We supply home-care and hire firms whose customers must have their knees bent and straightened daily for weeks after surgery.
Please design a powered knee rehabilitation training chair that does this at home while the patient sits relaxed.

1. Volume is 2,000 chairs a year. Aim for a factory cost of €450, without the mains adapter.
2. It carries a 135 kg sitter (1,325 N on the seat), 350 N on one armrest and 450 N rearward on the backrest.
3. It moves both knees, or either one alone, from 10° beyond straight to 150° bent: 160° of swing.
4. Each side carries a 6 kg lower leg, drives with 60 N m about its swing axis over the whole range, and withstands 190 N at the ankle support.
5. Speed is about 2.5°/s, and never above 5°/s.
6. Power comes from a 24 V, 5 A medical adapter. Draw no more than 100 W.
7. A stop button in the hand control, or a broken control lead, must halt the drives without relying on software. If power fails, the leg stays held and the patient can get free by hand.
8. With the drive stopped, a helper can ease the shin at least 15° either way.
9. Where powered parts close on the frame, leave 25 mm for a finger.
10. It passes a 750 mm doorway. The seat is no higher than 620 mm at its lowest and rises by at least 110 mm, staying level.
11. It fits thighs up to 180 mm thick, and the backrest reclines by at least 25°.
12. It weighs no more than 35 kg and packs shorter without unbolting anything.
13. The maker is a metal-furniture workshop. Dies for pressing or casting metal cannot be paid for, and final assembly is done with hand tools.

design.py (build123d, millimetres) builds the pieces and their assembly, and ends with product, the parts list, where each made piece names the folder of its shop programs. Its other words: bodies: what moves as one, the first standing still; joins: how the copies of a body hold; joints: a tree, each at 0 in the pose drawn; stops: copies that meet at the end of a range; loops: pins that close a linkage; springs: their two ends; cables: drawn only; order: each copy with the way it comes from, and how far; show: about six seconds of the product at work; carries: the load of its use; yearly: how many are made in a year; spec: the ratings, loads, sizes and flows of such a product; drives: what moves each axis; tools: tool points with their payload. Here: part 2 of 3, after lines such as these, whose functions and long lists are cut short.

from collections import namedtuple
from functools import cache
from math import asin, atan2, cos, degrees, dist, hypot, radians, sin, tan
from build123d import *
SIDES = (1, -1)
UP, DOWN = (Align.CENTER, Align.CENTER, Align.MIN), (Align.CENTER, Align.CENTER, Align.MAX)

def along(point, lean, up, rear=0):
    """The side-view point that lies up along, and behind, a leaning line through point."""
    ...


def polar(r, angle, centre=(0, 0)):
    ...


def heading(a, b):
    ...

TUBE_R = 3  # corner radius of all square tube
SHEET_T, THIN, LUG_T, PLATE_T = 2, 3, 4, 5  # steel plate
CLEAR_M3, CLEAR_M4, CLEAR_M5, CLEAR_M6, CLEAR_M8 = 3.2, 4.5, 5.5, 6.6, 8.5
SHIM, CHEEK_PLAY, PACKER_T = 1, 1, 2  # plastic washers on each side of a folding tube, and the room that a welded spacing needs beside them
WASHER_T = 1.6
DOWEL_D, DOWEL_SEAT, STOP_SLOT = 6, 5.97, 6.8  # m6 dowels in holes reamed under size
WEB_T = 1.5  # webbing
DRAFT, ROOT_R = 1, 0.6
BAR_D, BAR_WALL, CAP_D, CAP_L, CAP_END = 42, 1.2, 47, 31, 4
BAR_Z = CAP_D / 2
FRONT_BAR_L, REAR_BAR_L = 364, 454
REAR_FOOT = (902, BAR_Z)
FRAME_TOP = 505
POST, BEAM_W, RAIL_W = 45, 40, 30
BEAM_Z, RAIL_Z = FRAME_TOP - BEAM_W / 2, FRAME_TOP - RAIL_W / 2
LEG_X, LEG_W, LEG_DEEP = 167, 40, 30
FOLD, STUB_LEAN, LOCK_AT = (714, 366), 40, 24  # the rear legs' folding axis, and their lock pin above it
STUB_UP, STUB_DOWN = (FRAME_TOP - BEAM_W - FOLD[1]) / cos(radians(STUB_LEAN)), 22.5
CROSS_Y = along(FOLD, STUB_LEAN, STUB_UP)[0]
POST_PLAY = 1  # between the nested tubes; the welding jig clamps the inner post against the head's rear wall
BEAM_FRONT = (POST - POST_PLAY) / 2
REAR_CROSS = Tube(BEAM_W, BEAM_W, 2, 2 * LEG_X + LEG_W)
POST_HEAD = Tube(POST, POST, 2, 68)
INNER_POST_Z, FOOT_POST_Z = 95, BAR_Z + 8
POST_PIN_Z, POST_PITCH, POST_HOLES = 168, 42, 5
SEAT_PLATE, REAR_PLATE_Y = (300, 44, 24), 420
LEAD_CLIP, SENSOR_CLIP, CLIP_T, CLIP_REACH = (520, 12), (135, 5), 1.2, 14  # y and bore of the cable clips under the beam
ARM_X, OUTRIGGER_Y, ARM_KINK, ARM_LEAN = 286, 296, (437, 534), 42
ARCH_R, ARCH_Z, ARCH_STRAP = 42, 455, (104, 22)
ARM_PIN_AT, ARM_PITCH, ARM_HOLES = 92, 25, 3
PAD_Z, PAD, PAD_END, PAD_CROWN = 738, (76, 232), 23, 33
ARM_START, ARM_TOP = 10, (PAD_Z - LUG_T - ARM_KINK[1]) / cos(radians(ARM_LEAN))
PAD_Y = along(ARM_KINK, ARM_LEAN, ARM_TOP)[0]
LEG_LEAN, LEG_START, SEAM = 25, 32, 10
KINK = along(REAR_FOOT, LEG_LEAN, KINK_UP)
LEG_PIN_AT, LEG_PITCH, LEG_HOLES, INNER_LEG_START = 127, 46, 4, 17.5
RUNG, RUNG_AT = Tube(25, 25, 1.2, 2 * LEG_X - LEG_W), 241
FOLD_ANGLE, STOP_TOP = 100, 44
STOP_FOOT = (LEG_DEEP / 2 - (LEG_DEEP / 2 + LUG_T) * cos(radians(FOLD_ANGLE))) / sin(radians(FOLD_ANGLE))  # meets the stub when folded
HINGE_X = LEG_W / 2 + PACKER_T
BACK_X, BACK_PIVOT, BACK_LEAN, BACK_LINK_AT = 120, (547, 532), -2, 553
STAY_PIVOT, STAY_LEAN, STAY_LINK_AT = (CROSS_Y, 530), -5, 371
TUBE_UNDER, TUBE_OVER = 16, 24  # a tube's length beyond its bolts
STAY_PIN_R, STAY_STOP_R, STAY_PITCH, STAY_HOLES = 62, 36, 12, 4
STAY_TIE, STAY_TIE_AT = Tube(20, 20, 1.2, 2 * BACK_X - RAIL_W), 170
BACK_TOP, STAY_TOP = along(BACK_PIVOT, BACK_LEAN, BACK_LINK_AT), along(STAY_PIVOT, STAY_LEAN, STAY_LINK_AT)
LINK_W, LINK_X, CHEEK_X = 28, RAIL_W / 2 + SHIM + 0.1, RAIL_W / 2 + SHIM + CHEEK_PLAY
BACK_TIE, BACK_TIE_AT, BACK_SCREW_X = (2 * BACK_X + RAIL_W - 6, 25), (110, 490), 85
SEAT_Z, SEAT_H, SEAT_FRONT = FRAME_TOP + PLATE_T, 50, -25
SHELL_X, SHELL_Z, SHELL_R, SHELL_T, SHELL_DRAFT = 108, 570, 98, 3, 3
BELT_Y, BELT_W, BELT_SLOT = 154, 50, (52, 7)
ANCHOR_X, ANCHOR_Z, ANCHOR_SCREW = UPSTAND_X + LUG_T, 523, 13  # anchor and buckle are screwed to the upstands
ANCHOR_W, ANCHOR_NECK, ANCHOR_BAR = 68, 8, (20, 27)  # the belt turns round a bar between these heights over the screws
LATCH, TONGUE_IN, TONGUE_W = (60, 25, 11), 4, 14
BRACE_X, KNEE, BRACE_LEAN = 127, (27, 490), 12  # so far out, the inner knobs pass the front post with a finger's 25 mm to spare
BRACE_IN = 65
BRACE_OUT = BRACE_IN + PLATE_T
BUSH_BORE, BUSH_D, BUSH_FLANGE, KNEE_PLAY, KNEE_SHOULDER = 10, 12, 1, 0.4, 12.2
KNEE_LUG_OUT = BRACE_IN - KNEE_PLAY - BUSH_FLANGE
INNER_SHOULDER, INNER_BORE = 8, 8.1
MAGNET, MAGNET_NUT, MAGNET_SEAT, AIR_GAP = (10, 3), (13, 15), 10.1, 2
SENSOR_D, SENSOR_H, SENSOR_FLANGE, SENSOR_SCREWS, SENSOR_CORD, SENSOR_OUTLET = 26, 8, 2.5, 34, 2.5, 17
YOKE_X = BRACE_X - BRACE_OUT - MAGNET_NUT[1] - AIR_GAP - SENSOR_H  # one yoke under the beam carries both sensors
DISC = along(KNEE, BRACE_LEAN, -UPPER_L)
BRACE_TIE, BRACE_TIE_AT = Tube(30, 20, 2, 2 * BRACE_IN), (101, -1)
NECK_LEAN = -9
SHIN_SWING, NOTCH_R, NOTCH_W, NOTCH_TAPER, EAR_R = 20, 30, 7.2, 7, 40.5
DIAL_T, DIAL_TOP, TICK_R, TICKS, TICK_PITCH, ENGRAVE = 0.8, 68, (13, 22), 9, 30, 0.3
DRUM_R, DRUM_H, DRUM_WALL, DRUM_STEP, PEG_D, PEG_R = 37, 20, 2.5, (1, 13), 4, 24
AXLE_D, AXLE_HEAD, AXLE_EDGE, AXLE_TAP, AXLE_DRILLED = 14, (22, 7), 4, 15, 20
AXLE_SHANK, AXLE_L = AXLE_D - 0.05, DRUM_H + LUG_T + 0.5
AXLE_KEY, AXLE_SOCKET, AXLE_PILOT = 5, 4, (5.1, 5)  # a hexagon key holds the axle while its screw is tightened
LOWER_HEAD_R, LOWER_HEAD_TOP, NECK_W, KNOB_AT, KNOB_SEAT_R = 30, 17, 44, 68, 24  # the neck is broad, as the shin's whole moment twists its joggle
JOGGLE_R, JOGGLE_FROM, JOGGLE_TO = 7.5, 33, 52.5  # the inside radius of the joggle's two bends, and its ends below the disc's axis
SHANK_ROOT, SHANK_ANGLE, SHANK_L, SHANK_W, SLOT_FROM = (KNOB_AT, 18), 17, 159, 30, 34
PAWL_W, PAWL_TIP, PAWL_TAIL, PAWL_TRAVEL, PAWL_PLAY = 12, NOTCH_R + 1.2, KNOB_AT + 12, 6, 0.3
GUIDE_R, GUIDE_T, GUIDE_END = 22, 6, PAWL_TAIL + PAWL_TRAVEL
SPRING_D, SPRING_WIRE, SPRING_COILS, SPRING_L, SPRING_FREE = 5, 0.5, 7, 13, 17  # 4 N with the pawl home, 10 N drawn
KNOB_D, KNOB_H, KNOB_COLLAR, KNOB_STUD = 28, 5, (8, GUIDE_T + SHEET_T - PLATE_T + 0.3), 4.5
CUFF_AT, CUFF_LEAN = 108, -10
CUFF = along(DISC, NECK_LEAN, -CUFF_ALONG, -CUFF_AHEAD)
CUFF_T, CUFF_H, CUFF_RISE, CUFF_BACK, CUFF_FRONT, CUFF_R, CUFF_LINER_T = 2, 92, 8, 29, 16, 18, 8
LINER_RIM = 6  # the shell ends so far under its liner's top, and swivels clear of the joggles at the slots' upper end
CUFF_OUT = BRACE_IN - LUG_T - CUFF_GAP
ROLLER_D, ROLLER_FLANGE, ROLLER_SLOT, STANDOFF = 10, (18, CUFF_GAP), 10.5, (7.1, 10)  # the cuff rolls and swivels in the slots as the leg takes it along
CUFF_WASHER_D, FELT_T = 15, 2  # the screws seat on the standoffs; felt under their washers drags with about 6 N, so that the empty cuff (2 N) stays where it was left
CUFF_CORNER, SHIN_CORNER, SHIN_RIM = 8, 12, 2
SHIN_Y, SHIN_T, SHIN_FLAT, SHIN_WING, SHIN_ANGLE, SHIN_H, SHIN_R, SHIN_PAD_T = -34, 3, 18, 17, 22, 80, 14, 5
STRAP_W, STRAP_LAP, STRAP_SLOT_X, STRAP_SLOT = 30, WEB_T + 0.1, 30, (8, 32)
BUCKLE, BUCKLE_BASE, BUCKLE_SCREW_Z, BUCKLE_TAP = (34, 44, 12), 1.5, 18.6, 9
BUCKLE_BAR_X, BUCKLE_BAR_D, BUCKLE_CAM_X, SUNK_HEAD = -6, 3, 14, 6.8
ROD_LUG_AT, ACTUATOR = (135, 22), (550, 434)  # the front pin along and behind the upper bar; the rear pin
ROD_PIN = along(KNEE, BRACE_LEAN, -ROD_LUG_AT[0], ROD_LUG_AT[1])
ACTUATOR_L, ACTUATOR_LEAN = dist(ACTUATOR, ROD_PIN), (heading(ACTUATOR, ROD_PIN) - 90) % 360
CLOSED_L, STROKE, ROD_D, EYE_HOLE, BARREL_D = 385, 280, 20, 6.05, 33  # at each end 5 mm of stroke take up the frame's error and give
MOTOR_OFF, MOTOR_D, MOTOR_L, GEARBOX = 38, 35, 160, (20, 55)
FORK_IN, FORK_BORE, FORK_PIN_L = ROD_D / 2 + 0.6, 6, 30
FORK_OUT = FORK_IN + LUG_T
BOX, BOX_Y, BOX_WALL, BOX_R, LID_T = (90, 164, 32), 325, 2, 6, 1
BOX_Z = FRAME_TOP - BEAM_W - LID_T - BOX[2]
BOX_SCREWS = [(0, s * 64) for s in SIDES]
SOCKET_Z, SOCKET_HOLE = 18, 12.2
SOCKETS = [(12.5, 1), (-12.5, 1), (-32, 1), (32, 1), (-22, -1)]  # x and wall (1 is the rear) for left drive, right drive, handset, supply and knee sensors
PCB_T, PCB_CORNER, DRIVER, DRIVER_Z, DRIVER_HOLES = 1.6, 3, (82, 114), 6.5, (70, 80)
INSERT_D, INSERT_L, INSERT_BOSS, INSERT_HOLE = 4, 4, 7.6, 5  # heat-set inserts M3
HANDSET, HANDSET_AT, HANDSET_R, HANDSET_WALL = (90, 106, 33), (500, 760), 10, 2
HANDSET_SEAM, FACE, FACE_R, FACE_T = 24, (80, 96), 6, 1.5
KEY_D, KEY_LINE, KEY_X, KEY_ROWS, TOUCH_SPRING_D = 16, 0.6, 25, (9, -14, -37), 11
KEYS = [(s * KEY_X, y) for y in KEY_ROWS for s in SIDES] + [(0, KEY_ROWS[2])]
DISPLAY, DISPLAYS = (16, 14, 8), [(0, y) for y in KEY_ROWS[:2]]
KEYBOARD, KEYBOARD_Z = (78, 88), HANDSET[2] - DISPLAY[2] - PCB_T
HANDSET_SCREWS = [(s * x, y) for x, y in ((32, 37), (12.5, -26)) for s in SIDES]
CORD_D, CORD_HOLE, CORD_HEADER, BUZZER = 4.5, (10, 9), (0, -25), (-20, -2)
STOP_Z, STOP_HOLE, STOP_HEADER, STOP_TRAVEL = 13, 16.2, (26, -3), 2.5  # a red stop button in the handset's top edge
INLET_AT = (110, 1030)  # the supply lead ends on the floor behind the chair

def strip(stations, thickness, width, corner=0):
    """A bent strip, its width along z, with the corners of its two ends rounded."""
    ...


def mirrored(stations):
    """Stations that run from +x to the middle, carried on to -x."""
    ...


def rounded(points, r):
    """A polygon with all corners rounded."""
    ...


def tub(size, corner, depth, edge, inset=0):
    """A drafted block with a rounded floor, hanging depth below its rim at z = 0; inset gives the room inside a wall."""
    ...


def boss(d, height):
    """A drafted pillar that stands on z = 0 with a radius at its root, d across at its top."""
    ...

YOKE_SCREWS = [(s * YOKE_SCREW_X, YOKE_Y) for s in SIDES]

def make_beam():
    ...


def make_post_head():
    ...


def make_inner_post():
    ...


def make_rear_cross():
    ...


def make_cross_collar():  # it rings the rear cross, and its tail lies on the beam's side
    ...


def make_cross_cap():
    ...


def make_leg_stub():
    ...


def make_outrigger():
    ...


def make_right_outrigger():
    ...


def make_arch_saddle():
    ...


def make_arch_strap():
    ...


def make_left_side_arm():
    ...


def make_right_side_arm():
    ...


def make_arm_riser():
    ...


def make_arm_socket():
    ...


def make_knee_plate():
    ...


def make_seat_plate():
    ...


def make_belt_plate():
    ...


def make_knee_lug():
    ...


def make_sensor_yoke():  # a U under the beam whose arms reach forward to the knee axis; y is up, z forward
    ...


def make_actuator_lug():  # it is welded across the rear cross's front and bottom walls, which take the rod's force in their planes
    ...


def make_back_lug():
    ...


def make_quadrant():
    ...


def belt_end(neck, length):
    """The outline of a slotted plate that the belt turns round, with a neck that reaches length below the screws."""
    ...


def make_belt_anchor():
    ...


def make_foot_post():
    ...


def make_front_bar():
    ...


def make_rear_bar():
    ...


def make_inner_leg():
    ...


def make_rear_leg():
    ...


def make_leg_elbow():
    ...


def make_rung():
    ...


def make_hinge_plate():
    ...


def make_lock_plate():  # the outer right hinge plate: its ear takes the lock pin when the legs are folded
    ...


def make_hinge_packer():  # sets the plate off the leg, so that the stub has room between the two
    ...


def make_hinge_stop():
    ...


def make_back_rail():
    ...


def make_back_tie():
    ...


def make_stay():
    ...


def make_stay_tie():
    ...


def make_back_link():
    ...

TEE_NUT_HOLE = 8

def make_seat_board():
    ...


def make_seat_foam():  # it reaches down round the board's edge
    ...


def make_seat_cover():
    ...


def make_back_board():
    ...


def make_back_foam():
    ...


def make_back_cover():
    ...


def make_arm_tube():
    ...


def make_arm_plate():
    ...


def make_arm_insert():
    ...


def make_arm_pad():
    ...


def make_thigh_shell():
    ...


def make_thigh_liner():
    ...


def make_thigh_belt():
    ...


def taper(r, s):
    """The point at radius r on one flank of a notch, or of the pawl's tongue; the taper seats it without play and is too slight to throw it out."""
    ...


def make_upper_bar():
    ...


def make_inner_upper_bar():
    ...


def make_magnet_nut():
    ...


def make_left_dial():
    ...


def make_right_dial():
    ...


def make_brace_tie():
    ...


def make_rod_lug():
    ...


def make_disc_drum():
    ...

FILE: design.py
def make_disc_axle():
    (d, high), (pilot, deep) = AXLE_HEAD, AXLE_PILOT
    with BuildPart() as axle:
        Cylinder(AXLE_SHANK / 2, AXLE_L, align=DOWN)
        chamfer(axle.edges().group_by(Axis.Z)[0], 0.5)
        Cylinder(d / 2, high, align=UP)
        fillet(axle.edges().group_by(Axis.Z)[-1], AXLE_EDGE)
        with Locations((0, 0, -AXLE_L)):
            Cylinder(4, AXLE_TAP, align=UP, mode=Mode.SUBTRACT)  # M8
            Cylinder(3.4, AXLE_DRILLED, align=UP, mode=Mode.SUBTRACT)
        with Locations((0, 0, AXLE_DRILLED - AXLE_L)):
            Cone(3.4, 0, 3.4 / tan(radians(59)), align=UP, mode=Mode.SUBTRACT)
        with BuildSketch(Plane.XY.offset(high)):
            RegularPolygon(AXLE_KEY / 2, 6, major_radius=False)
        extrude(amount=-AXLE_SOCKET, mode=Mode.SUBTRACT)
        with Locations(Location((0, 0, high - deep), (180, 0, 0))):
            Cylinder(pilot / 2, deep, align=DOWN, mode=Mode.SUBTRACT)
            Cone(pilot / 2, 0, pilot / 2 / tan(radians(59)), align=UP, mode=Mode.SUBTRACT)
    return axle.part


JOGGLE = [(-LOWER_HEAD_R - 1, LUG_T / 2, 0), (JOGGLE_FROM, LUG_T + JOGGLE_R, JOGGLE_R + LUG_T / 2), (JOGGLE_TO, DRUM_H - JOGGLE_R, -JOGGLE_R - LUG_T / 2), (240, DRUM_H + LUG_T / 2, 0)]


def lower_bar(hand):
    """x runs from the disc to the knob, y outward; the slotted shank bends forward, toward hand x z."""
    shoulder = JOGGLE_TO + 2.5
    spot = lambda s, side=0: polar(side * SHANK_W / 2, SHANK_ANGLE + 90, polar(s, SHANK_ANGLE, SHANK_ROOT))
    with BuildPart() as bar:
        add(strip(JOGGLE, LUG_T, 200))
        with BuildSketch(Plane.XZ) as outline:
            Polygon(spot(-20, 1), spot(-20, -1), spot(SHANK_L, -1), spot(SHANK_L, 1), align=None)
            with Locations(spot(SHANK_L)):
                Circle(SHANK_W / 2)
            with Locations((KNOB_AT, 0)):
                Circle(KNOB_SEAT_R)
            Rectangle(shoulder, 100, align=(Align.MIN, Align.CENTER), mode=Mode.SUBTRACT)
            Rectangle(KNOB_AT, NECK_W, align=(Align.MIN, Align.CENTER))
            Circle(LOWER_HEAD_R)
            split(bisect_by=Plane.YZ.offset(-LOWER_HEAD_TOP))
            fillet(outline.vertices().group_by(Axis.X)[0], 4)
            fillet(outline.vertices().filter_by_position(Axis.X, shoulder - 0.1, shoulder + 0.1).sort_by(Axis.Y)[-1], 4)
            fillet(outline.vertices().sort_by_distance((shoulder, NECK_W / 2))[0], LUG_T / 2)
            Circle(AXLE_D / 2 + 0.1, mode=Mode.SUBTRACT)
            SlotCenterPoint(spot((SLOT_FROM + SHANK_L) / 2), spot(SHANK_L), ROLLER_SLOT, mode=Mode.SUBTRACT)
        extrude(amount=2 * DRUM_H, both=True, mode=Mode.INTERSECT)
        if hand < 0:
            mirror(bar.part, about=Plane.XY, mode=Mode.REPLACE)
    return bar.part


def make_left_lower_bar():
    return lower_bar(1)


def make_right_lower_bar():
    return lower_bar(-1)


def make_pawl():
    half = [taper(PAWL_TIP, 1), taper(EAR_R + 1.5, 1), (KNOB_AT - GUIDE_R, PAWL_W / 2), (PAWL_TAIL, PAWL_W / 2)]
    with BuildPart() as pawl:
        with BuildSketch():
            add(rounded([(x, -y) for x, y in half] + half[::-1], 1))
            with Locations((GUIDE_END - SPRING_L, 0)):
                RectangleRounded(SPRING_L, SPRING_D + 0.8, 0.4, align=(Align.MIN, Align.CENTER), mode=Mode.SUBTRACT)  # the spring's seat
            with Locations((KNOB_AT, 0)):
                Circle(2.5, mode=Mode.SUBTRACT)  # M5 for the knob
        extrude(amount=PLATE_T)
    return pawl.part


def make_pawl_guide():
    with BuildPart() as guide:
        with BuildSketch():
            Circle(GUIDE_R)
            with Locations((GUIDE_END - KNOB_AT, 0)):
                RectangleRounded(2 * GUIDE_R, PAWL_W + PAWL_PLAY, 0.5, align=(Align.MAX, Align.CENTER), mode=Mode.SUBTRACT)
        extrude(amount=GUIDE_T)
    return guide.part


def make_pawl_cover():
    with BuildPart() as cover:
        with BuildSketch():
            Circle(GUIDE_R)
            with Locations((PAWL_TRAVEL / 2 - 0.5, 0)):
                SlotCenterToCenter(PAWL_TRAVEL + 1, KNOB_COLLAR[0] + 0.6, mode=Mode.SUBTRACT)  # for the knob's collar
        extrude(amount=SHEET_T)
    return cover.part


def make_pawl_spring():
    return ring(SPRING_D - 2 * SPRING_WIRE, SPRING_D, SPRING_L)


# ---------------------------------------------------------------- ankle cuffs


def cuff_path(inset):
    x = CUFF_OUT - inset
    return mirrored([(x, -CUFF_FRONT, 0), (CUFF_OUT - CUFF_R, CUFF_BACK - CUFF_R, CUFF_R - inset)])


CUFF_SHELL_PATH, CUFF_LINER_PATH = cuff_path(CUFF_T / 2), cuff_path(CUFF_T + CUFF_LINER_T / 2)


def make_cuff_shell():
    with BuildPart() as shell:
        with Locations((0, 0, -LINER_RIM / 2)):
            add(strip(CUFF_SHELL_PATH, CUFF_T, CUFF_H - LINER_RIM, CUFF_CORNER))
        with Locations((0, 0, -CUFF_RISE)):
            Cylinder(STANDOFF[0] / 2, 3 * CUFF_OUT, rotation=(0, 90, 0), mode=Mode.SUBTRACT)
        with BuildSketch(Plane.XZ):
            with Locations(*[(s * STRAP_SLOT_X, -CUFF_RISE) for s in SIDES]):
                RectangleRounded(*STRAP_SLOT, 2)
        extrude(amount=-CUFF_BACK, mode=Mode.SUBTRACT)
    return shell.part


def make_cuff_liner():
    return strip(CUFF_LINER_PATH, CUFF_LINER_T, CUFF_H, CUFF_CORNER)


ROLLER_BORE, ROLLER_L = STANDOFF[0] + 0.25, STANDOFF[1] - CUFF_T - 0.3


def make_cuff_roller():
    flange, thick = ROLLER_FLANGE
    with BuildPart() as roller:
        Cylinder(flange / 2, thick, align=UP)
        Cylinder(ROLLER_D / 2, ROLLER_L, align=UP)
        chamfer(roller.edges().group_by(Axis.Z)[-1], 0.4)
        Cylinder(ROLLER_BORE / 2, ROLLER_L, align=UP, mode=Mode.SUBTRACT)
    return roller.part


def shin_path(inset, wing):
    """A flat middle and two wings that lean back; inset counts from the plate's front."""
    centre, r = (SHIN_FLAT, SHIN_Y + SHIN_R), SHIN_R - inset
    return mirrored([(*polar(wing, SHIN_ANGLE, polar(r, SHIN_ANGLE - 90, centre)), 0), (*centre, -r)])


SHIN_PLATE_PATH, SHIN_PAD_PATH = shin_path(SHIN_T / 2, SHIN_WING), shin_path(SHIN_T + SHIN_PAD_T / 2, SHIN_WING + SHIN_RIM)

BUCKLE_BAR = (BUCKLE_BAR_X, SHIN_Y - BUCKLE_BASE - WEB_T - BUCKLE_BAR_D / 2)


def strap_path():
    """One ring: box-stitched round the buckle's bar, led behind the liner and round the cuff's back, and out under the cam.

    Its tail is tucked in beside the liner; paid out, it lets the shin plate move forward by 55.
    """
    wing, corner, side, front, bar, kink = CUFF_OUT - CUFF_T - WEB_T / 2, CUFF_R - CUFF_T - WEB_T / 2, 12, 14, (BUCKLE_BAR_D + WEB_T) / 2, 2.5
    corner_x, corner_y = CUFF_OUT - CUFF_R, CUFF_BACK - CUFF_R
    front_x, front_y = SHIN_FLAT + 2, SHIN_Y - BUCKLE_BASE - WEB_T / 2 + front
    slot = [(STRAP_SLOT_X + 3, corner_y + corner + kink, kink), (STRAP_SLOT_X - 4, CUFF_BACK + WEB_T / 2 - kink, -kink)]
    far_side = (side + STRAP_LAP - wing, -CUFF_FRONT)
    loop = [(*polar(2, 145, polar(side + STRAP_LAP, 235, far_side)), 0), (*far_side, side + STRAP_LAP), (-front_x, front_y, front + STRAP_LAP), (*BUCKLE_BAR, bar)]
    far = [(-front_x, front_y, -front), (*far_side, -side), (STRAP_LAP - corner_x, corner_y, -corner), *[(-x, y, r) for x, y, r in slot]]
    near = [*slot[::-1], (corner_x, corner_y, -corner), (wing - side, -CUFF_FRONT, -side), (front_x, front_y, -front)]
    tail = [(BUCKLE_CAM_X - 4, front_y - front - kink, kink), (*BUCKLE_BAR, -bar - STRAP_LAP), (-front_x, front_y, -front - 2 * STRAP_LAP), (side - wing, -CUFF_FRONT - 4, -side), (-wing, corner_y, 0)]
    return loop + far + near + tail


def make_shin_plate():
    with BuildPart() as plate:
        add(strip(SHIN_PLATE_PATH, SHIN_T, SHIN_H, SHIN_CORNER))
        with Locations(*[Location((0, SHIN_Y + SHIN_T, s * BUCKLE_SCREW_Z), (-90, 0, 0)) for s in SIDES]):
            CounterSinkHole(CLEAR_M3 / 2, SUNK_HEAD / 2, SHIN_T, counter_sink_angle=90)  # for the buckle's screws
    return plate.part


def make_shin_pad():
    return strip(SHIN_PAD_PATH, SHIN_PAD_T, SHIN_H + 2 * SHIN_RIM, SHIN_CORNER + SHIN_RIM)


def make_cuff_strap():
    return strip(strap_path(), WEB_T, STRAP_W)


# ---------------------------------------------------------------- control box and handset

DRIVER_SCREWS = [(s * DRIVER_HOLES[0] / 2, k * DRIVER_HOLES[1] / 2) for s in SIDES for k in SIDES]


def box_body(inset=0):
    with BuildPart() as body:
        with Locations((0, 0, BOX[2])):
            add(tub(BOX, BOX_R, BOX[2], 3, inset))
    return body.part


def box_windows(wall):
    """The sockets' openings in the rear wall (1) or the front wall (-1)."""
    with BuildPart() as windows:
        with BuildSketch(Plane.XZ.offset(wall * (2 * BOX_WALL - BOX[1] / 2))):
            with Locations(*[(x, SOCKET_Z) for x, side in SOCKETS if side == wall]):
                Circle(SOCKET_HOLE / 2)  # GX12
        extrude(amount=-60 * wall)
    return windows.part


def make_control_box():
    with BuildPart() as box:
        add(box_body())
        add(box_body(BOX_WALL), mode=Mode.SUBTRACT)
        with Locations(*[(x, y, BOX_WALL) for x, y in BOX_SCREWS]):
            add(boss(8, BOX[2] - BOX_WALL))
        with Locations(*BOX_SCREWS):
            Cone(CLEAR_M4 / 2 - 0.05, CLEAR_M4 / 2 + 0.25, BOX[2], align=UP, mode=Mode.SUBTRACT)
        with Locations(*[(x, y, BOX_WALL) for x, y in DRIVER_SCREWS]):
            add(boss(INSERT_BOSS, DRIVER_Z - BOX_WALL))
        with Locations(*[(x, y, DRIVER_Z) for x, y in DRIVER_SCREWS]):
            Cylinder(INSERT_D / 2, INSERT_HOLE, align=DOWN, mode=Mode.SUBTRACT)
        add([box_windows(wall) for wall in SIDES], mode=Mode.SUBTRACT)
    return box.part


def make_box_lid():
    with BuildPart() as lid:
        with BuildSketch():
            RectangleRounded(*BOX[:2], BOX_R)
            with Locations(*BOX_SCREWS):
                Circle(CLEAR_M4 / 2, mode=Mode.SUBTRACT)
        extrude(amount=LID_T)
    return lid.part


def circuit_board(size, screws):
    with BuildPart() as board:
        with BuildSketch():
            RectangleRounded(*size, PCB_CORNER)
            with Locations(*screws):
                Circle(CLEAR_M3 / 2, mode=Mode.SUBTRACT)
        extrude(amount=PCB_T)
    return board.part


def make_driver_board():
    return circuit_board(DRIVER, DRIVER_SCREWS)


def make_handset_board():
    return circuit_board(KEYBOARD, HANDSET_SCREWS)


def handset_window(top):
    """The opening of the top edge (stop button) or of the bottom edge (cord grip, with two flats)."""
    with BuildPart() as window:
        with BuildSketch(Plane.XZ):
            with Locations((0, STOP_Z)):
                Circle((STOP_HOLE if top else CORD_HOLE[0]) / 2)
                if not top:
                    Rectangle(*CORD_HOLE, mode=Mode.INTERSECT)
        extrude(amount=-HANDSET[1] if top else HANDSET[1])
    return window.part


def handset_back_body(inset=0):
    with BuildPart() as body:
        with Locations((0, 0, HANDSET_SEAM)):
            add(tub(HANDSET, HANDSET_R, HANDSET_SEAM, 3, inset))
    return body.part


def screw_wells():
    with BuildPart() as wells:
        with Locations(*HANDSET_SCREWS):
            Cone(3.35, 3.1, KEYBOARD_Z - HANDSET_WALL, align=UP)
    return wells.part


def make_handset_back():
    with BuildPart() as back:
        add(handset_back_body())
        add(handset_back_body(HANDSET_WALL), mode=Mode.SUBTRACT)
        with Locations(*[(x, y, HANDSET_WALL) for x, y in HANDSET_SCREWS]):
            add(boss(9.6, KEYBOARD_Z - HANDSET_WALL))  # the board lies on these
        add(screw_wells(), mode=Mode.SUBTRACT)
        with Locations(*HANDSET_SCREWS):
            Cylinder(CLEAR_M3 / 2, KEYBOARD_Z, align=UP, mode=Mode.SUBTRACT)
        with BuildSketch():
            with Locations(BUZZER):
                with GridLocations(0, 5.5, 1, 3):
                    SlotOverall(16, 3)  # sound slots
        extrude(amount=HANDSET_WALL, mode=Mode.SUBTRACT)
        add([handset_window(True), handset_window(False)], mode=Mode.SUBTRACT)
    return back.part


def handset_front_body():
    with BuildPart() as body:
        with Locations(Location((0, 0, HANDSET_SEAM), (180, 0, 0))):
            add(tub(HANDSET, HANDSET_R, HANDSET[2] - HANDSET_SEAM, 3.5))
        with BuildSketch(Plane.XY.offset(HANDSET[2])):
            RectangleRounded(FACE[0] + 0.4, FACE[1] + 0.4, FACE_R + 0.2)
        extrude(amount=-FACE_T, mode=Mode.SUBTRACT)
    return body.part


def make_handset_front():
    ceiling, top = HANDSET[2] - FACE_T - HANDSET_WALL, KEYBOARD_Z + PCB_T
    with BuildPart() as front:
        add(handset_front_body())
        with Locations(Location((0, 0, HANDSET_SEAM), (180, 0, 0))):
            add(tub(HANDSET, HANDSET_R, ceiling - HANDSET_SEAM + HANDSET_WALL, 3.5, HANDSET_WALL), mode=Mode.SUBTRACT)
        with Locations(*[Location((x, y, ceiling), (180, 0, 0)) for x, y in HANDSET_SCREWS]):
            add(boss(INSERT_BOSS, ceiling - top))
        with Locations(*[(x, y, top) for x, y in HANDSET_SCREWS]):
            Cone(INSERT_D / 2, INSERT_D / 2 - 0.05, INSERT_HOLE, align=UP, mode=Mode.SUBTRACT)
        with BuildSketch(Plane.XY.offset(ceiling)):
            with Locations(*KEYS):
                Circle(TOUCH_SPRING_D / 2 + 1)  # for the touch springs
            with Locations(*DISPLAYS):
                RectangleRounded(DISPLAY[0] + 1, DISPLAY[1] + 1, 0.8)
        extrude(amount=HANDSET_WALL, mode=Mode.SUBTRACT)
    return front.part


def make_handset_face():
    with BuildPart() as face:
        with BuildSketch():
            RectangleRounded(*FACE, FACE_R)
            with Locations(*DISPLAYS):
                RectangleRounded(DISPLAY[0] + 0.6, DISPLAY[1] + 0.6, 0.5, mode=Mode.SUBTRACT)
        extrude(amount=FACE_T)
        with BuildSketch(Plane.XY.offset(FACE_T)):
            with Locations(*KEYS):  # a ring that the finger feels round each touch key
                Circle((KEY_D + KEY_LINE) / 2)
                Circle((KEY_D - KEY_LINE) / 2, mode=Mode.SUBTRACT)
        extrude(amount=-ENGRAVE, mode=Mode.SUBTRACT)
    return face.part


# ---------------------------------------------------------------- bought parts


def make_actuator_housing():
    low, high = GEARBOX
    top = CLOSED_L - 18
    with BuildPart() as housing:
        with BuildSketch(Plane.XY.offset(low)):
            with Locations((MOTOR_OFF / 2, 0)):
                RectangleRounded(MOTOR_OFF + MOTOR_D + 7, MOTOR_D + 9, 5)
        extrude(amount=high - low)
        fillet(housing.edges().filter_by(Plane.XY), 2.5)
        with BuildSketch(Plane.YZ):  # rear eye
            Circle(ROD_D / 2)
            Rectangle(ROD_D, low, align=(Align.CENTER, Align.MIN))
            Circle(EYE_HOLE / 2, mode=Mode.SUBTRACT)
        extrude(amount=ROD_D / 2, both=True)
        with Locations((0, 0, high)):
            Cylinder(BARREL_D / 2, top - high, align=UP)
        with Locations((0, 0, top)):
            Cylinder(BARREL_D / 2 + 0.5, 14, align=DOWN)  # end cap with the wiper
        with Locations((MOTOR_OFF + 6, 0, low)):
            Cylinder(5, 10, align=DOWN)  # cable gland
        with Locations((0, 0, high - 2)):
            Cylinder(ROD_D / 2 + 0.1, CLOSED_L, align=UP, mode=Mode.SUBTRACT)
    return housing.part


def make_actuator_motor():
    with BuildPart() as motor:
        with Locations((MOTOR_OFF, 0, GEARBOX[1])):
            Cylinder(MOTOR_D / 2, MOTOR_L, align=UP)
        fillet(motor.edges().group_by(Axis.Z)[-1], 3)
    return motor.part


def make_actuator_rod():
    with BuildPart() as rod:
        with Locations((0, 0, ROD_D / 2)):
            Cylinder(ROD_D / 2, CLOSED_L + ROD_D / 2 - GEARBOX[1], align=DOWN)
        chamfer(rod.edges().group_by(Axis.Z)[-1], 2)
        Cylinder(EYE_HOLE / 2, 2 * ROD_D, rotation=(0, 90, 0), mode=Mode.SUBTRACT)
    return rod.part


def make_knee_sensor():  # its lead leaves toward -y
    with BuildPart() as sensor:
        Cylinder(SENSOR_D / 2, SENSOR_H, align=UP)
        fillet(sensor.edges().group_by(Axis.Z)[-1], 1)
        with BuildSketch():
            SlotCenterToCenter(SENSOR_SCREWS, 9)
            with GridLocations(SENSOR_SCREWS, 0, 2, 1):
                Circle(CLEAR_M3 / 2, mode=Mode.SUBTRACT)
        extrude(amount=SENSOR_FLANGE)
        Box(6, SENSOR_OUTLET, SENSOR_H - 2, align=(Align.CENTER, Align.MAX, Align.MIN))
    return sensor.part


def make_knee_magnet():
    with BuildPart() as magnet:
        Cylinder(MAGNET[0] / 2, MAGNET[1], align=UP)
        chamfer(magnet.edges().filter_by(GeomType.CIRCLE), 0.2)
    return magnet.part


def screw(d, length, head, high, key=0):
    """A button head screw with a hexagon socket, or without key a pan head screw with a cross recess."""
    with BuildPart() as piece:
        with BuildSketch(Plane.XZ):
            with BuildLine():
                crown = (head * 0.22, high)
                Polyline(crown, (0, high), (0, -length), (d * 0.4, -length), (d / 2, d * 0.1 - length), (d / 2, 0), (head / 2, 0), (head / 2, high * (0.15 if key else 0.45)))
                RadiusArc((head / 2, high * (0.15 if key else 0.45)), crown, -head * 0.55)
            make_face()
        revolve(axis=Axis.Z)
        with BuildSketch(Plane.XY.offset(high)):
            if key:
                RegularPolygon(key / 2, 6, major_radius=False)
            else:
                Rectangle(d, d / 5)
                Rectangle(d / 5, d)
        extrude(amount=-high * 0.6, mode=Mode.SUBTRACT)
    return piece.part


def shoulder_screw(d, length, thread, thread_l, head, high):
    with BuildPart() as piece:
        Cylinder(head / 2, high, align=UP)
        chamfer(piece.edges().group_by(Axis.Z)[-1], 0.5)
        Cylinder(d / 2 - 0.02, length, align=DOWN)
        Cylinder(thread / 2, length + thread_l, align=DOWN)
        chamfer(piece.edges().group_by(Axis.Z)[0], 0.5)
        with BuildSketch(Plane.XY.offset(high)):
            RegularPolygon(d / 4, 6, major_radius=False)
        extrude(amount=-high * 0.6, mode=Mode.SUBTRACT)
    return piece.part


def lock_nut(d, flats, hexagon, high):
    with BuildPart() as nut:
        with BuildSketch():
            RegularPolygon(flats / 2, 6, major_radius=False)
        extrude(amount=hexagon)
        Cylinder(flats * 0.46, high, align=UP)
        fillet(nut.edges().group_by(Axis.Z)[-1], d / 8)
        Cylinder(d / 2, high, align=UP, mode=Mode.SUBTRACT)
    return nut.part


def ring(bore, outside, thickness, flange=0, flange_t=0):
    """A washer on z = 0; or, with a flange on z = 0, a bush that hangs under it."""
    with BuildPart() as piece:
        Cylinder(outside / 2, thickness, align=DOWN if flange else UP)
        if flange:
            Cylinder(flange / 2, flange_t, align=UP)
        Cylinder(bore / 2, 100, mode=Mode.SUBTRACT)
    return piece.part


def dowel(length):
    with BuildPart() as pin:
        Cylinder(DOWEL_D / 2, length, align=UP)
        chamfer(pin.edges().filter_by(GeomType.CIRCLE), 0.6)
    return pin.part


PIN_D, PIN_TIP, PIN_EYE, PIN_RING_R = 8, 8.5, 8.6, 11.6
PIN_GRIP = {"Post": POST, "Fold": 50, "Leg": LEG_W, "Stay": LEG_W, "Arm": RAIL_W}


def ring_pin(grip):
    with BuildPart() as pin:
        Cylinder(PIN_D / 2, 11.5, align=UP)
        fillet(pin.edges().sort_by(Axis.Z)[-1], 0.8)
        Box(4, 2 * PIN_D, 30, mode=Mode.INTERSECT)
        with Locations((0, 0, PIN_EYE)):
            Cylinder(1.4, PIN_D, rotation=(0, 90, 0), mode=Mode.SUBTRACT)
        Cylinder(6, 2.5, align=UP)
        chamfer(pin.edges().filter_by(GeomType.CIRCLE).group_by(SortBy.RADIUS)[-1], 0.3)
        Cylinder(PIN_D / 2, grip + PIN_TIP, align=DOWN)
        chamfer(pin.edges().sort_by(Axis.Z)[0], 1.2)
        with Locations((PIN_D / 2, 0, -grip - 1.5)):
            Cylinder(1.7, 2, rotation=(0, 90, 0), mode=Mode.SUBTRACT)
        with Locations((PIN_D / 2 - 1.6, 0, -grip - 1.5)):
            Sphere(1.5, rotation=(0, 0, 180))  # the sprung detent ball, as it passes a hole
    return pin.part


def make_pin_ring():
    with BuildPart() as loop:
        with Locations((0, 0, PIN_EYE + PIN_RING_R)):
            Torus(PIN_RING_R, 0.9, rotation=(90, 0, 0))
    return loop.part


def make_foot_cap():
    with BuildPart() as cap:
        with Locations((0, 0, CAP_END)):
            Cylinder(CAP_D / 2, CAP_L, align=DOWN)
        fillet(cap.edges().group_by(Axis.Z)[-1], 5)
        Cylinder(BAR_D / 2 - 0.25, CAP_L, align=DOWN, mode=Mode.SUBTRACT)  # stretches over the bar
    return cap.part


def tube_plug(t):  # its ribs, which stand over the bore's size and grip it, are drawn pressed flat
    with BuildPart() as plug:
        with BuildSketch():
            RectangleRounded(t.w, t.h, TUBE_R)
        extrude(amount=2.5)
        fillet(plug.edges().group_by(Axis.Z)[-1], 1.5)
        with BuildSketch():
            RectangleRounded(t.w - 2 * t.wall, t.h - 2 * t.wall, TUBE_R - t.wall)
            Rectangle(t.w - 2 * t.wall - 4, t.h - 2 * t.wall - 4, mode=Mode.SUBTRACT)
        extrude(amount=-12)
    return plug.part


def make_tee_nut():  # its prongs sink into the wood and are left out
    with BuildPart() as nut:
        Cylinder(9.5, 1.3, align=UP)
        Cylinder(TEE_NUT_HOLE / 2, 7.7, align=DOWN)
        chamfer(nut.edges().group_by(Axis.Z)[0], 0.4)
        Cylinder(3, 30, mode=Mode.SUBTRACT)
    return nut.part


def sunk_screw(d, length, head, high):
    with BuildPart() as piece:
        Cone(d / 2, head / 2, high, align=DOWN)
        Cylinder(d / 2, length, align=DOWN)
        chamfer(piece.edges().group_by(Axis.Z)[0], d / 10)
        with BuildSketch():
            RegularPolygon(d / 3, 6, major_radius=False)
        extrude(amount=-high * 0.6, mode=Mode.SUBTRACT)
    return piece.part


def make_belt_buckle():  # its catch and spring are not drawn
    wide, high, deep = LATCH
    middle = ANCHOR_NECK - 1.2 - high / 2
    with BuildPart() as buckle:
        with BuildSketch():
            with Locations((0, middle)):
                RectangleRounded(wide, high, 3)
        extrude(amount=deep)
        fillet(buckle.edges().group_by(Axis.Z)[-1], 1.5)
        with Locations((0, middle - 6.5, deep)):
            Box(wide - 10, 9, 3)  # the lever that lets the tongue go
        with Locations(*[(s * wide / 2, 0, deep / 2) for s in SIDES]):
            Cylinder(2.5, 3, rotation=(0, 90, 0))  # the ends of its pin
        with Locations((0, 0, TONGUE_IN + THIN / 2)):
            Box(TONGUE_W + 0.4, high, THIN + 0.2, mode=Mode.SUBTRACT)
        with Locations(*[(s * ANCHOR_SCREW, 0, deep) for s in SIDES]):
            CounterBoreHole(CLEAR_M5 / 2, 5.25, deep - THIN)
    return buckle.part


def make_belt_tongue():  # the knurled bar that jams the belt at the length set is drawn as one with its frame
    with BuildPart() as tongue:
        with BuildSketch(Plane.XY.offset(TONGUE_IN)):
            add(belt_end(TONGUE_W, 12))
        extrude(amount=THIN)
    return tongue.part


def make_insert():
    with BuildPart() as insert:
        Cylinder(INSERT_D / 2, INSERT_L, align=DOWN)
        Cylinder(1.5, INSERT_L, align=DOWN, mode=Mode.SUBTRACT)
    return insert.part


def make_knob():
    collar, high = KNOB_COLLAR
    with BuildPart() as knob:
        with Locations((0, 0, high)):
            Cylinder(KNOB_D / 2, KNOB_H, align=UP)
        fillet(knob.edges().group_by(Axis.Z)[-1], 1.5)
        with PolarLocations(KNOB_D / 2 + 0.7, 16):
            Cylinder(1.5, 30, mode=Mode.SUBTRACT)
        with Locations((0, 0, high + KNOB_H)):
            Cylinder(KNOB_D / 2 - 4, 1.6, mode=Mode.SUBTRACT)
        Cylinder(collar / 2, high, align=UP)
        Cylinder(2.5, KNOB_STUD, align=DOWN)
    return knob.part

def make_buckle():
    wide, high, deep = BUCKLE
    way = STRAP_W + 1
    with BuildPart() as buckle:
        Box(wide, deep, high, align=(Align.CENTER, Align.MAX, Align.CENTER))
        fillet(buckle.faces().sort_by(Axis.Y)[0].edges(), 2)
        with Locations((0, -BUCKLE_BASE, 0)):
            Box(wide, deep - 2.5 - BUCKLE_BASE, way, align=(Align.CENTER, Align.MAX, Align.CENTER), mode=Mode.SUBTRACT)
        with Locations((BUCKLE_CAM_X, -BUCKLE_BASE - WEB_T + 0.3, 0)):
            Box(3, deep - 4, way, align=(Align.CENTER, Align.MAX, Align.CENTER))  # the shut cam bites into the strap
        with Locations((BUCKLE_BAR[0], BUCKLE_BAR[1] - SHIN_Y, 0)):
            Cylinder(BUCKLE_BAR_D / 2, way)
        with Locations(*[(0, -deep, s * way / 2) for s in SIDES]):
            Box(wide, 3, 0.6, mode=Mode.SUBTRACT)  # the lever's edges
        with Locations(*[(0, 0, s * BUCKLE_SCREW_Z) for s in SIDES]):
            Cylinder(1.5, 2 * BUCKLE_TAP, rotation=(90, 0, 0), mode=Mode.SUBTRACT)  # M3
    return buckle.part


def cable_clip(bore):
    r = (bore + CLIP_T) / 2
    path = [(CLIP_REACH + 5, CLIP_T / 2, 0), (0, r + CLIP_T / 2, -r), (r + 2.1, 1.5 * CLIP_T + 1.7, 1.6), (CLIP_REACH + 5, 1.5 * CLIP_T + 0.1, 0)]
    with BuildPart() as clip:
        add(strip(path, CLIP_T, 10))
        with Locations((CLIP_REACH, 0, 0)):
            Cylinder(2.2, 6, rotation=(90, 0, 0), mode=Mode.SUBTRACT)
    return clip.part


def panel_nut(d, high):
    with BuildPart() as nut:
        with BuildSketch():
            RegularPolygon(d / 2 + 1, 6, major_radius=False)
            Circle(d / 2, mode=Mode.SUBTRACT)
        extrude(amount=high)
    return nut.part


def make_lead_socket():
    with BuildPart() as socket:
        Cylinder(6, 9.5, align=UP)
        Cylinder(6, 10, align=DOWN)
        Cylinder(7.5, 2, align=DOWN)
        with Locations((0, 0, 1)):
            Cylinder(4.8, 9, align=UP, mode=Mode.SUBTRACT)
        with Locations((0, 4.8, 1)):
            Box(2.2, 1.2, 9, align=UP, mode=Mode.SUBTRACT)  # keyway
    return socket.part


def make_lead_plug():
    with BuildPart() as plug:
        with Locations((0, 0, 3.5)):
            Cylinder(7.5, 10, align=UP)  # screwed ring
        Cylinder(6, 8.5, align=UP, mode=Mode.SUBTRACT)
        Cylinder(4.65, 9, align=UP)
        with Locations((0, 0, 13.5)):
            Cylinder(6.5, 12, align=UP)
            Cylinder(4.5, 20.5, align=UP)
    return plug.part


INLET_D, INLET_L = 15, 36


def make_supply_inlet():
    with BuildPart() as inlet:
        Cylinder(4.5, 8, align=UP)
        with Locations((0, 0, 8)):
            Cylinder(INLET_D / 2, INLET_L - 16, align=UP)
            Cylinder(6, INLET_L - 8, align=UP)
        with Locations((0, 0, INLET_L)):
            Cylinder(4.8, 8.5, align=DOWN, mode=Mode.SUBTRACT)
    return inlet.part


STOP_TABS, STOP_DEPTH = (-4, 4), 33


def make_stop_switch():
    with BuildPart() as switch:
        Cylinder(9, 2, align=UP)
        chamfer(switch.edges().sort_by(Axis.Z)[-1], 0.8)
        Cylinder(8, 15, align=DOWN)
        Cylinder(7, STOP_DEPTH - 7, align=DOWN)
        with Locations(*[(x, 0, 0) for x in (0, *STOP_TABS)]):
            Box(0.5, 2.8, STOP_DEPTH, align=DOWN)  # solder tabs
        with Locations((0, 0, -0.6 - STOP_TRAVEL)):
            Cylinder(6.1, 9, align=UP, mode=Mode.SUBTRACT)
    return switch.part


def make_stop_button():
    with BuildPart() as button:
        with Locations((0, 0, -0.5)):
            Cylinder(6, 2.8, align=UP)
        fillet(button.edges().sort_by(Axis.Z)[-1], 0.25)
    return button.part


def make_cord_grip():
    d, flats = CORD_HOLE
    with BuildPart() as grip:
        Cylinder(d / 2 - 0.1, HANDSET_WALL + 0.1, align=DOWN)
        with Locations((0, 0, -HANDSET_WALL - 0.1)):
            Cone(d / 2 - 0.9, d / 2 + 0.5, 6.3, align=DOWN)  # snaps behind the wall
        Box(2 * d, flats - 0.2, 20, mode=Mode.INTERSECT)
        with BuildSketch():
            Circle(6.5)
            Rectangle(13, flats + 2.4, mode=Mode.INTERSECT)
        extrude(amount=5.6)
        fillet(grip.faces().sort_by(Axis.Z)[-1].edges(), 0.8)
        Cylinder(CORD_D / 2 + 0.1, 20, mode=Mode.SUBTRACT)
        Box(2 * d, 0.3, 10, align=DOWN, mode=Mode.SUBTRACT)  # its two halves close on the cord
    return grip.part


def digit_segments():
    with BuildSketch() as digits:
        for x in (-3.7, 3.7):
            with Locations(*[(x + y / 8, y) for y in (-4.4, 0, 4.4)]):
                SlotOverall(3.4, 0.9)
            with Locations(*[(x + s * 2.3 + y / 8, y) for s in SIDES for y in (-2.2, 2.2)]):
                SlotOverall(3.6, 0.9, rotation=83)
    return digits.sketch


def make_display():
    with BuildPart() as display:
        Box(*DISPLAY, align=UP)
        with BuildSketch(Plane.XY.offset(DISPLAY[2])):
            add(digit_segments())
        extrude(amount=-1, mode=Mode.SUBTRACT)
    return display.part


def make_display_segments():
    with BuildPart() as segments:
        with BuildSketch(Plane.XY.offset(DISPLAY[2])):
            add(digit_segments())
        extrude(amount=-1)
    return segments.part


def make_touch_spring():
    return ring(TOUCH_SPRING_D - 1, TOUCH_SPRING_D, DISPLAY[2] - FACE_T)


# ---------------------------------------------------------------- places


def leaning(x, point, lean):
    """z runs up a leaning line from point, y to its rear."""
    return Pos(x, *point) * Rot(lean, 0, 0)


def facing(x, point, way=1, angle=0):
    """z runs across the chair, toward way; x lies at angle in the side view."""
    return Plane((x, *point), x_dir=(0, *polar(1, angle)), z_dir=(way, 0, 0)).location


def lying(origin, z, y):
    return Plane(origin, x_dir=Vector(y).cross(Vector(z)), z_dir=z).location


def cheek(x, way, inner, thickness, point, angle=0):
    """A plate of the side view that stands toward way of x, from inner to inner + thickness."""
    return facing(x + (inner if way > 0 else -inner - thickness), point, 1, angle)


FLIP = Rot(180, 0, 0)
PAIRS = [(s, way) for s in SIDES for way in SIDES]  # a side of the chair, and a face of what stands there
BARS = [(s * BRACE_X, way) for s, way in PAIRS]
UPPER_ANGLE, NECK_ANGLE = BRACE_LEAN - 90, NECK_LEAN - 90
HEAD_IN = BRACE_IN - DRUM_H - LUG_T
SEAT = Pos(0, 0, SEAT_Z)
BACK = leaning(0, along(BACK_PIVOT, BACK_LEAN, 0, -RAIL_W / 2 - THIN), BACK_LEAN + 90)
CUFFS = [leaning(s * BRACE_X, CUFF, CUFF_LEAN) for s in SIDES]
ARMS = [Pos(s * ARM_X, PAD_Y, PAD_Z) for s in SIDES]
SHELLS = [Pos(s * SHELL_X, BELT_Y, SHELL_Z) for s in SIDES]
RODS = [leaning(s * BRACE_X, ACTUATOR, ACTUATOR_LEAN) * Rot(0, 0, 90 - 90 * s) for s in SIDES]
BOX_PLACE, HANDSET_PLACE = Pos(0, BOX_Y, BOX_Z), Pos(*HANDSET_AT, 0)
DRIVER_PLACE = BOX_PLACE * Pos(0, 0, DRIVER_Z)
WALL_IN = (BOX[2] - SOCKET_Z) * tan(radians(DRAFT))
SOCKET_PLACES = [BOX_PLACE * Pos(x, wall * (BOX[1] / 2 - WALL_IN - BOX_WALL), SOCKET_Z) * Rot(0, 0, 90 - 90 * wall) * Rot(-90 - DRAFT, 0, 0) for x, wall in SOCKETS]
*LEAD_SOCKETS, SUPPLY_SOCKET, SENSOR_SOCKET = SOCKET_PLACES
INLET_PLACE = Pos(*INLET_AT, INLET_D / 2) * Rot(-90, 0, 0)
STOP_PLACE, GRIP_PLACE = [HANDSET_PLACE * Rot(0, 0, turn) * Pos(0, HANDSET[1] / 2 - (HANDSET_SEAM - STOP_Z) * tan(radians(DRAFT)), STOP_Z) * Rot(-90 - DRAFT, 0, 0) for turn in (0, 180)]
BUCKLE_PLACE, ANCHOR_PLACE = [facing(s * ANCHOR_X, (BELT_Y, ANCHOR_Z), s, 90 - 90 * s) for s in SIDES]
LOCKS = [facing(x + way * BRACE_IN, DISC, way, NECK_ANGLE) for x, way in BARS]  # x runs from the disc to the knob, z outward from the lower bar
SPRING_PLACE = Pos(GUIDE_END - SPRING_L, 0, GUIDE_T / 2) * Rot(0, 90, 0)
UPPER_BARS = [cheek(x, way, BRACE_IN, PLATE_T, KNEE, UPPER_ANGLE) for x, way in BARS]
HINGE_PLATES = [cheek(s * LEG_X, way, HINGE_X, THIN, FOLD, STUB_LEAN) for s, way in PAIRS]
CLIPS = [lying((-CLIP_REACH / 2, y, FRAME_TOP - BEAM_W), (0, 1, 0), (0, 0, -1)) for y, _ in (LEAD_CLIP, SENSOR_CLIP)]
BACK_BOLTS = [(s, point, inner, inner + thickness) for points, inner, thickness in (((BACK_PIVOT, STAY_PIVOT), CHEEK_X, THIN), ((STAY_TOP, BACK_TOP), LINK_X, SHEET_T)) for point in points for s in SIDES]
KNEE_SCREWS = [facing(s * (BRACE_X + BRACE_OUT), KNEE, s) for s in SIDES]
MAGNET_NUTS = [facing(s * (BRACE_X - BRACE_OUT), KNEE, -s) for s in SIDES]
SENSORS = [facing(s * YOKE_X, KNEE, s, 90 - 90 * s) for s in SIDES]
FORKS = [(s, point) for point in (ACTUATOR, ROD_PIN) for s in SIDES]
POST_PIN = lying((0, -POST / 2, POST_PIN_Z), (0, -1, 0), (0, 0, 1))
FOLD_PIN = facing(-LEG_X - HINGE_X - THIN, along(FOLD, STUB_LEAN, LOCK_AT), -1)
LEG_PINS = [facing(s * (LEG_X - LEG_W / 2), along(REAR_FOOT, LEG_LEAN, LEG_PIN_AT), -s, 90) for s in SIDES]
STAY_PINS = [facing(s * (BACK_X + RAIL_W / 2), along(STAY_PIVOT, STAY_LEAN, STAY_PIN_R), s, 90 + 90 * s) for s in SIDES]
ARM_PINS = [facing(s * (ARM_X - RAIL_W / 2), along(ARM_KINK, ARM_LEAN, ARM_PIN_AT), -s, 90 - 90 * s) for s in SIDES]
RING_DOWN = Pos(0, 0, PIN_EYE) * Rot(90, 0, 0) * Pos(0, 0, -PIN_EYE)

if __name__ == "__main__":
    m8, m6 = dict(d=8, head=14, high=4.4, key=5), dict(d=6, head=10.5, high=3.3, key=4)
    m5, m3 = dict(d=5, head=9.5, high=2.75, key=3), dict(d=3, head=5.6, high=2.4)
    nut8, nut5 = lock_nut(8, 13, 6.8, 9.2), lock_nut(5, 8, 4.4, 5.9)
    washer8 = ring(8.4, 16, WASHER_T)

    def copies(piece, places):
        return [place * piece for place in places]

    assembly = Compound(children=[
        lying((0, BEAM_FRONT, BEAM_Z), (0, 1, 0), (0, 0, 1)) * make_beam(),  # Beam-1
        Pos(0, -POST_PLAY / 2, FRAME_TOP - POST_HEAD.length) * make_post_head(),  # Post head-1
        Pos(0, 0, INNER_POST_Z) * make_inner_post(),  # Inner post-1
        facing(-REAR_CROSS.length / 2, (CROSS_Y, BEAM_Z)) * make_rear_cross(),  # Rear cross-1
        *copies(make_leg_stub(), [leaning(s * LEG_X, along(FOLD, STUB_LEAN, -STUB_DOWN), STUB_LEAN) for s in SIDES]),  # Leg stub
        *copies(make_cross_collar(), [cheek(0, s, BEAM_W / 2, LUG_T, (CROSS_Y, BEAM_Z)) for s in SIDES]),  # Cross collar
        *copies(make_cross_cap(), [facing(s * REAR_CROSS.length / 2, (CROSS_Y, BEAM_Z), s) for s in SIDES]),  # Cross cap
        lying((BEAM_W / 2, OUTRIGGER_Y, RAIL_Z), (1, 0, 0), (0, 1, 0)) * make_outrigger(),  # Outrigger-1
        lying((-BEAM_W / 2, OUTRIGGER_Y, RAIL_Z), (-1, 0, 0), (0, 1, 0)) * make_right_outrigger(),  # Right outrigger-1
        *copies(make_arch_saddle(), [lying((s * BRACE_X, OUTRIGGER_Y, ARCH_Z), (0, -1, 0), (0, 0, 1)) for s in SIDES]),  # Arch saddle
        *copies(make_arch_strap(), [Pos(s * BRACE_X, OUTRIGGER_Y, FRAME_TOP) for s in SIDES]),  # Arch strap
        lying((ARM_X, OUTRIGGER_Y, RAIL_Z), (0, 1, 0), (1, 0, 0)) * make_left_side_arm(),  # Left side arm-1
        lying((-ARM_X, OUTRIGGER_Y, RAIL_Z), (0, 1, 0), (-1, 0, 0)) * make_right_side_arm(),  # Right side arm-1
        *copies(make_arm_riser(), [Pos(s * ARM_X, ARM_KINK[0], RAIL_Z) for s in SIDES]),  # Arm riser
        *copies(make_arm_socket(), [leaning(s * ARM_X, ARM_KINK, ARM_LEAN) for s in SIDES]),  # Arm socket
        Pos(0, 0, FRAME_TOP) * make_knee_plate(),  # Knee plate-1
        lying((0, BELT_Y, FRAME_TOP), (0, -1, 0), (0, 0, 1)) * make_belt_plate(),  # Belt plate-1
        Pos(0, REAR_PLATE_Y, FRAME_TOP) * make_seat_plate(),  # Seat plate-1
        *copies(make_knee_lug(), [cheek(x, way, KNEE_LUG_OUT - PLATE_T, PLATE_T, KNEE) for x, way in BARS]),  # Knee lug
        lying((0, *KNEE), (0, -1, 0), (0, 0, 1)) * make_sensor_yoke(),  # Sensor yoke-1
        *copies(make_actuator_lug(), [cheek(x, way, FORK_IN, LUG_T, ACTUATOR) for x, way in BARS]),  # Actuator lug
        *copies(make_back_lug(), [cheek(s * BACK_X, s, CHEEK_X, THIN, STAY_PIVOT) for s in SIDES]),  # Back lug
        *copies(make_quadrant(), [cheek(s * BACK_X, -s, CHEEK_X, THIN, STAY_PIVOT) for s in SIDES]),  # Quadrant
        ANCHOR_PLACE * make_belt_anchor(),  # Belt anchor-1
        Pos(0, 0, FOOT_POST_Z) * make_foot_post(),  # Foot post-1
        facing(-FRONT_BAR_L / 2, (0, BAR_Z)) * make_front_bar(),  # Front bar-1
        facing(-REAR_BAR_L / 2, REAR_FOOT) * make_rear_bar(),  # Rear bar-1
        *copies(make_inner_leg(), [leaning(s * LEG_X, along(REAR_FOOT, LEG_LEAN, INNER_LEG_START), LEG_LEAN) for s in SIDES]),  # Inner leg
        *copies(make_rear_leg(), [leaning(s * LEG_X, along(REAR_FOOT, LEG_LEAN, LEG_START), LEG_LEAN) for s in SIDES]),  # Rear leg
        *copies(make_leg_elbow(), [leaning(s * LEG_X, KINK, STUB_LEAN) for s in SIDES]),  # Leg elbow
        facing(-RUNG.length / 2, along(REAR_FOOT, LEG_LEAN, RUNG_AT), 1, LEG_LEAN) * make_rung(),  # Rung-1
        *copies(make_hinge_plate(), HINGE_PLATES[:3]),  # Hinge plate
        HINGE_PLATES[3] * make_lock_plate(),  # Lock plate-1
        *copies(make_hinge_packer(), [cheek(s * LEG_X, way, LEG_W / 2, PACKER_T, FOLD, STUB_LEAN) for s, way in PAIRS]),  # Hinge packer
        *copies(make_hinge_stop(), [leaning(s * LEG_X, along(FOLD, STUB_LEAN, (STOP_TOP + STOP_FOOT) / 2, LEG_DEEP / 2), STUB_LEAN - 90) for s in SIDES]),  # Hinge stop
        *copies(make_back_rail(), [leaning(s * BACK_X, along(BACK_PIVOT, BACK_LEAN, -TUBE_UNDER), BACK_LEAN) for s in SIDES]),  # Back rail
        *copies(make_back_tie(), [BACK * Pos(0, y, -THIN) for y in BACK_TIE_AT]),  # Back tie
        *copies(make_stay(), [leaning(s * BACK_X, along(STAY_PIVOT, STAY_LEAN, -TUBE_UNDER), STAY_LEAN) for s in SIDES]),  # Stay
        facing(-STAY_TIE.length / 2, along(STAY_PIVOT, STAY_LEAN, STAY_TIE_AT), 1, STAY_LEAN) * make_stay_tie(),  # Stay tie-1
        *copies(make_back_link(), [cheek(s * BACK_X, way, LINK_X, SHEET_T, STAY_TOP, heading(STAY_TOP, BACK_TOP)) for s, way in PAIRS]),  # Back link
        SEAT * make_seat_board(),  # Seat board-1
        SEAT * make_seat_foam(),  # Seat foam-1
        SEAT * make_seat_cover(),  # Seat cover-1
        BACK * make_back_board(),  # Back board-1
        BACK * make_back_foam(),  # Back foam-1
        BACK * make_back_cover(),  # Back cover-1
        *copies(make_arm_tube(), [leaning(s * ARM_X, along(ARM_KINK, ARM_LEAN, ARM_START), ARM_LEAN) for s in SIDES]),  # Arm tube
        *copies(make_arm_plate(), [arm * Pos(0, 0, -LUG_T) for arm in ARMS]),  # Arm plate
        *copies(make_arm_insert(), ARMS),  # Arm insert
        *copies(make_arm_pad(), ARMS),  # Arm pad
        *copies(make_thigh_shell(), SHELLS),  # Thigh shell
        *copies(make_thigh_liner(), SHELLS),  # Thigh liner
        lying((0, BELT_Y, 0), (0, -1, 0), (0, 0, 1)) * make_thigh_belt(),  # Thigh belt-1
        *copies(make_upper_bar(), UPPER_BARS[::3]),  # Upper bar
        *copies(make_inner_upper_bar(), UPPER_BARS[1:3]),  # Inner upper bar
        facing(BRACE_X + BRACE_OUT, KNEE, 1, UPPER_ANGLE) * make_left_dial(),  # Left dial-1
        facing(-BRACE_X - BRACE_OUT, KNEE, -1, UPPER_ANGLE) * make_right_dial(),  # Right dial-1
        *copies(make_brace_tie(), [facing(s * BRACE_X - BRACE_IN, KNEE, 1, UPPER_ANGLE) * Pos(*BRACE_TIE_AT) for s in SIDES]),  # Brace tie
        *copies(make_rod_lug(), [cheek(x, way, FORK_IN, LUG_T, KNEE, UPPER_ANGLE) for x, way in BARS]),  # Rod lug
        *copies(make_disc_drum(), [facing(x + way * BRACE_IN, DISC, -way, NECK_ANGLE) for x, way in BARS]),  # Disc drum
        *copies(make_disc_axle(), [facing(x + way * (BRACE_IN - AXLE_L), DISC, -way) for x, way in BARS]),  # Disc axle
        *copies(make_left_lower_bar(), [facing(s * BRACE_X + HEAD_IN, DISC, 1, NECK_ANGLE) * Rot(90, 0, 0) for s in SIDES]),  # Left lower bar
        *copies(make_right_lower_bar(), [facing(s * BRACE_X - HEAD_IN, DISC, -1, NECK_ANGLE) * Rot(90, 0, 0) for s in SIDES]),  # Right lower bar
        *copies(make_pawl(), LOCKS),  # Pawl
        *copies(make_pawl_guide(), [lock * Pos(KNOB_AT, 0, 0) for lock in LOCKS]),  # Pawl guide
        *copies(make_pawl_cover(), [lock * Pos(KNOB_AT, 0, GUIDE_T) for lock in LOCKS]),  # Pawl cover
        *copies(make_pawl_spring(), [lock * SPRING_PLACE for lock in LOCKS]),  # Pawl spring
        *copies(make_cuff_shell(), [cuff * Pos(0, 0, CUFF_RISE) for cuff in CUFFS]),  # Cuff shell
        *copies(make_cuff_liner(), [cuff * Pos(0, 0, CUFF_RISE) for cuff in CUFFS]),  # Cuff liner
        *copies(make_cuff_strap(), CUFFS),  # Cuff strap
        *copies(make_cuff_roller(), [facing(x + way * CUFF_OUT, CUFF, way) for x, way in BARS]),  # Cuff roller
        *copies(make_shin_plate(), CUFFS),  # Shin plate
        *copies(make_shin_pad(), CUFFS),  # Shin pad
        BOX_PLACE * make_control_box(),  # Control box-1
        BOX_PLACE * Pos(0, 0, BOX[2]) * make_box_lid(),  # Box lid-1
        DRIVER_PLACE * make_driver_board(),  # Driver board-1
        HANDSET_PLACE * make_handset_back(),  # Handset back-1
        HANDSET_PLACE * make_handset_front(),  # Handset front-1
        HANDSET_PLACE * Pos(0, 0, HANDSET[2] - FACE_T) * make_handset_face(),  # Handset face-1
        HANDSET_PLACE * Pos(0, 0, KEYBOARD_Z) * make_handset_board(),  # Handset board-1
        *copies(make_actuator_housing(), RODS),  # Actuator housing
        *copies(make_actuator_motor(), RODS),  # Actuator motor
        *copies(make_actuator_rod(), [rod * Pos(0, 0, ACTUATOR_L) for rod in RODS]),  # Actuator rod
        *copies(shoulder_screw(6, FORK_PIN_L, 5, 9.5, 10, 4.5), [facing(s * (BRACE_X - FORK_OUT), point, -s) for s, point in FORKS]),  # Fork pin
        *copies(nut5, [facing(s * (BRACE_X - FORK_OUT + FORK_PIN_L), point, s) for s, point in FORKS]),  # Fork nut
        *copies(ring(BUSH_BORE + 0.04, BUSH_D, PLATE_T, 18, BUSH_FLANGE), [facing(x + way * KNEE_LUG_OUT, KNEE, way) for x, way in BARS]),  # Knee bush
        *copies(shoulder_screw(BUSH_BORE, KNEE_SHOULDER, 8, 13, 16, 7), KNEE_SCREWS),  # Knee screw
        *copies(washer8, [place * FLIP * Pos(0, 0, KNEE_SHOULDER) for place in KNEE_SCREWS]),  # Knee washer
        *copies(nut8, [place * FLIP * Pos(0, 0, KNEE_SHOULDER + WASHER_T) for place in KNEE_SCREWS]),  # Knee nut
        *copies(shoulder_screw(BUSH_BORE, INNER_SHOULDER, 8, 13, 16, 7), [facing(s * (BRACE_X - BRACE_IN + INNER_SHOULDER), KNEE, s) for s in SIDES]),  # Inner knee screw
        *copies(make_magnet_nut(), MAGNET_NUTS),  # Magnet nut
        *copies(make_knee_magnet(), [nut * Pos(0, 0, MAGNET_NUT[1] - MAGNET[1]) for nut in MAGNET_NUTS]),  # Knee magnet
        *copies(make_knee_sensor(), SENSORS),  # Knee sensor
        *copies(screw(length=5, **m3), [sensor * Pos(s * SENSOR_SCREWS / 2, 0, SENSOR_FLANGE) for sensor in SENSORS for s in SIDES]),  # Sensor screw
        *copies(screw(4.2, 9.5, 8, 3.1), [Pos(x, y, FRAME_TOP - BEAM_W - SHEET_T) * FLIP for x, y in YOKE_SCREWS]),  # Yoke screw
        *copies(screw(length=16, **m8), [facing(x + way * BRACE_OUT, DISC, way) for x, way in BARS]),  # Axle screw
        *copies(make_knob(), [lock * Pos(KNOB_AT, 0, PLATE_T) for lock in LOCKS]),  # Knob
        *copies(ring(5, *STANDOFF), [facing(x + way * (CUFF_OUT - CUFF_T), CUFF, way) for x, way in BARS]),  # Cuff standoff
        *copies(ring(ROLLER_D, CUFF_WASHER_D, FELT_T), [facing(x + way * (CUFF_OUT - CUFF_T + STANDOFF[1] - FELT_T), CUFF, way) for x, way in BARS]),  # Cuff felt
        *copies(ring(5.3, CUFF_WASHER_D, 1), [facing(x + way * (CUFF_OUT - CUFF_T + STANDOFF[1]), CUFF, way) for x, way in BARS]),  # Cuff washer
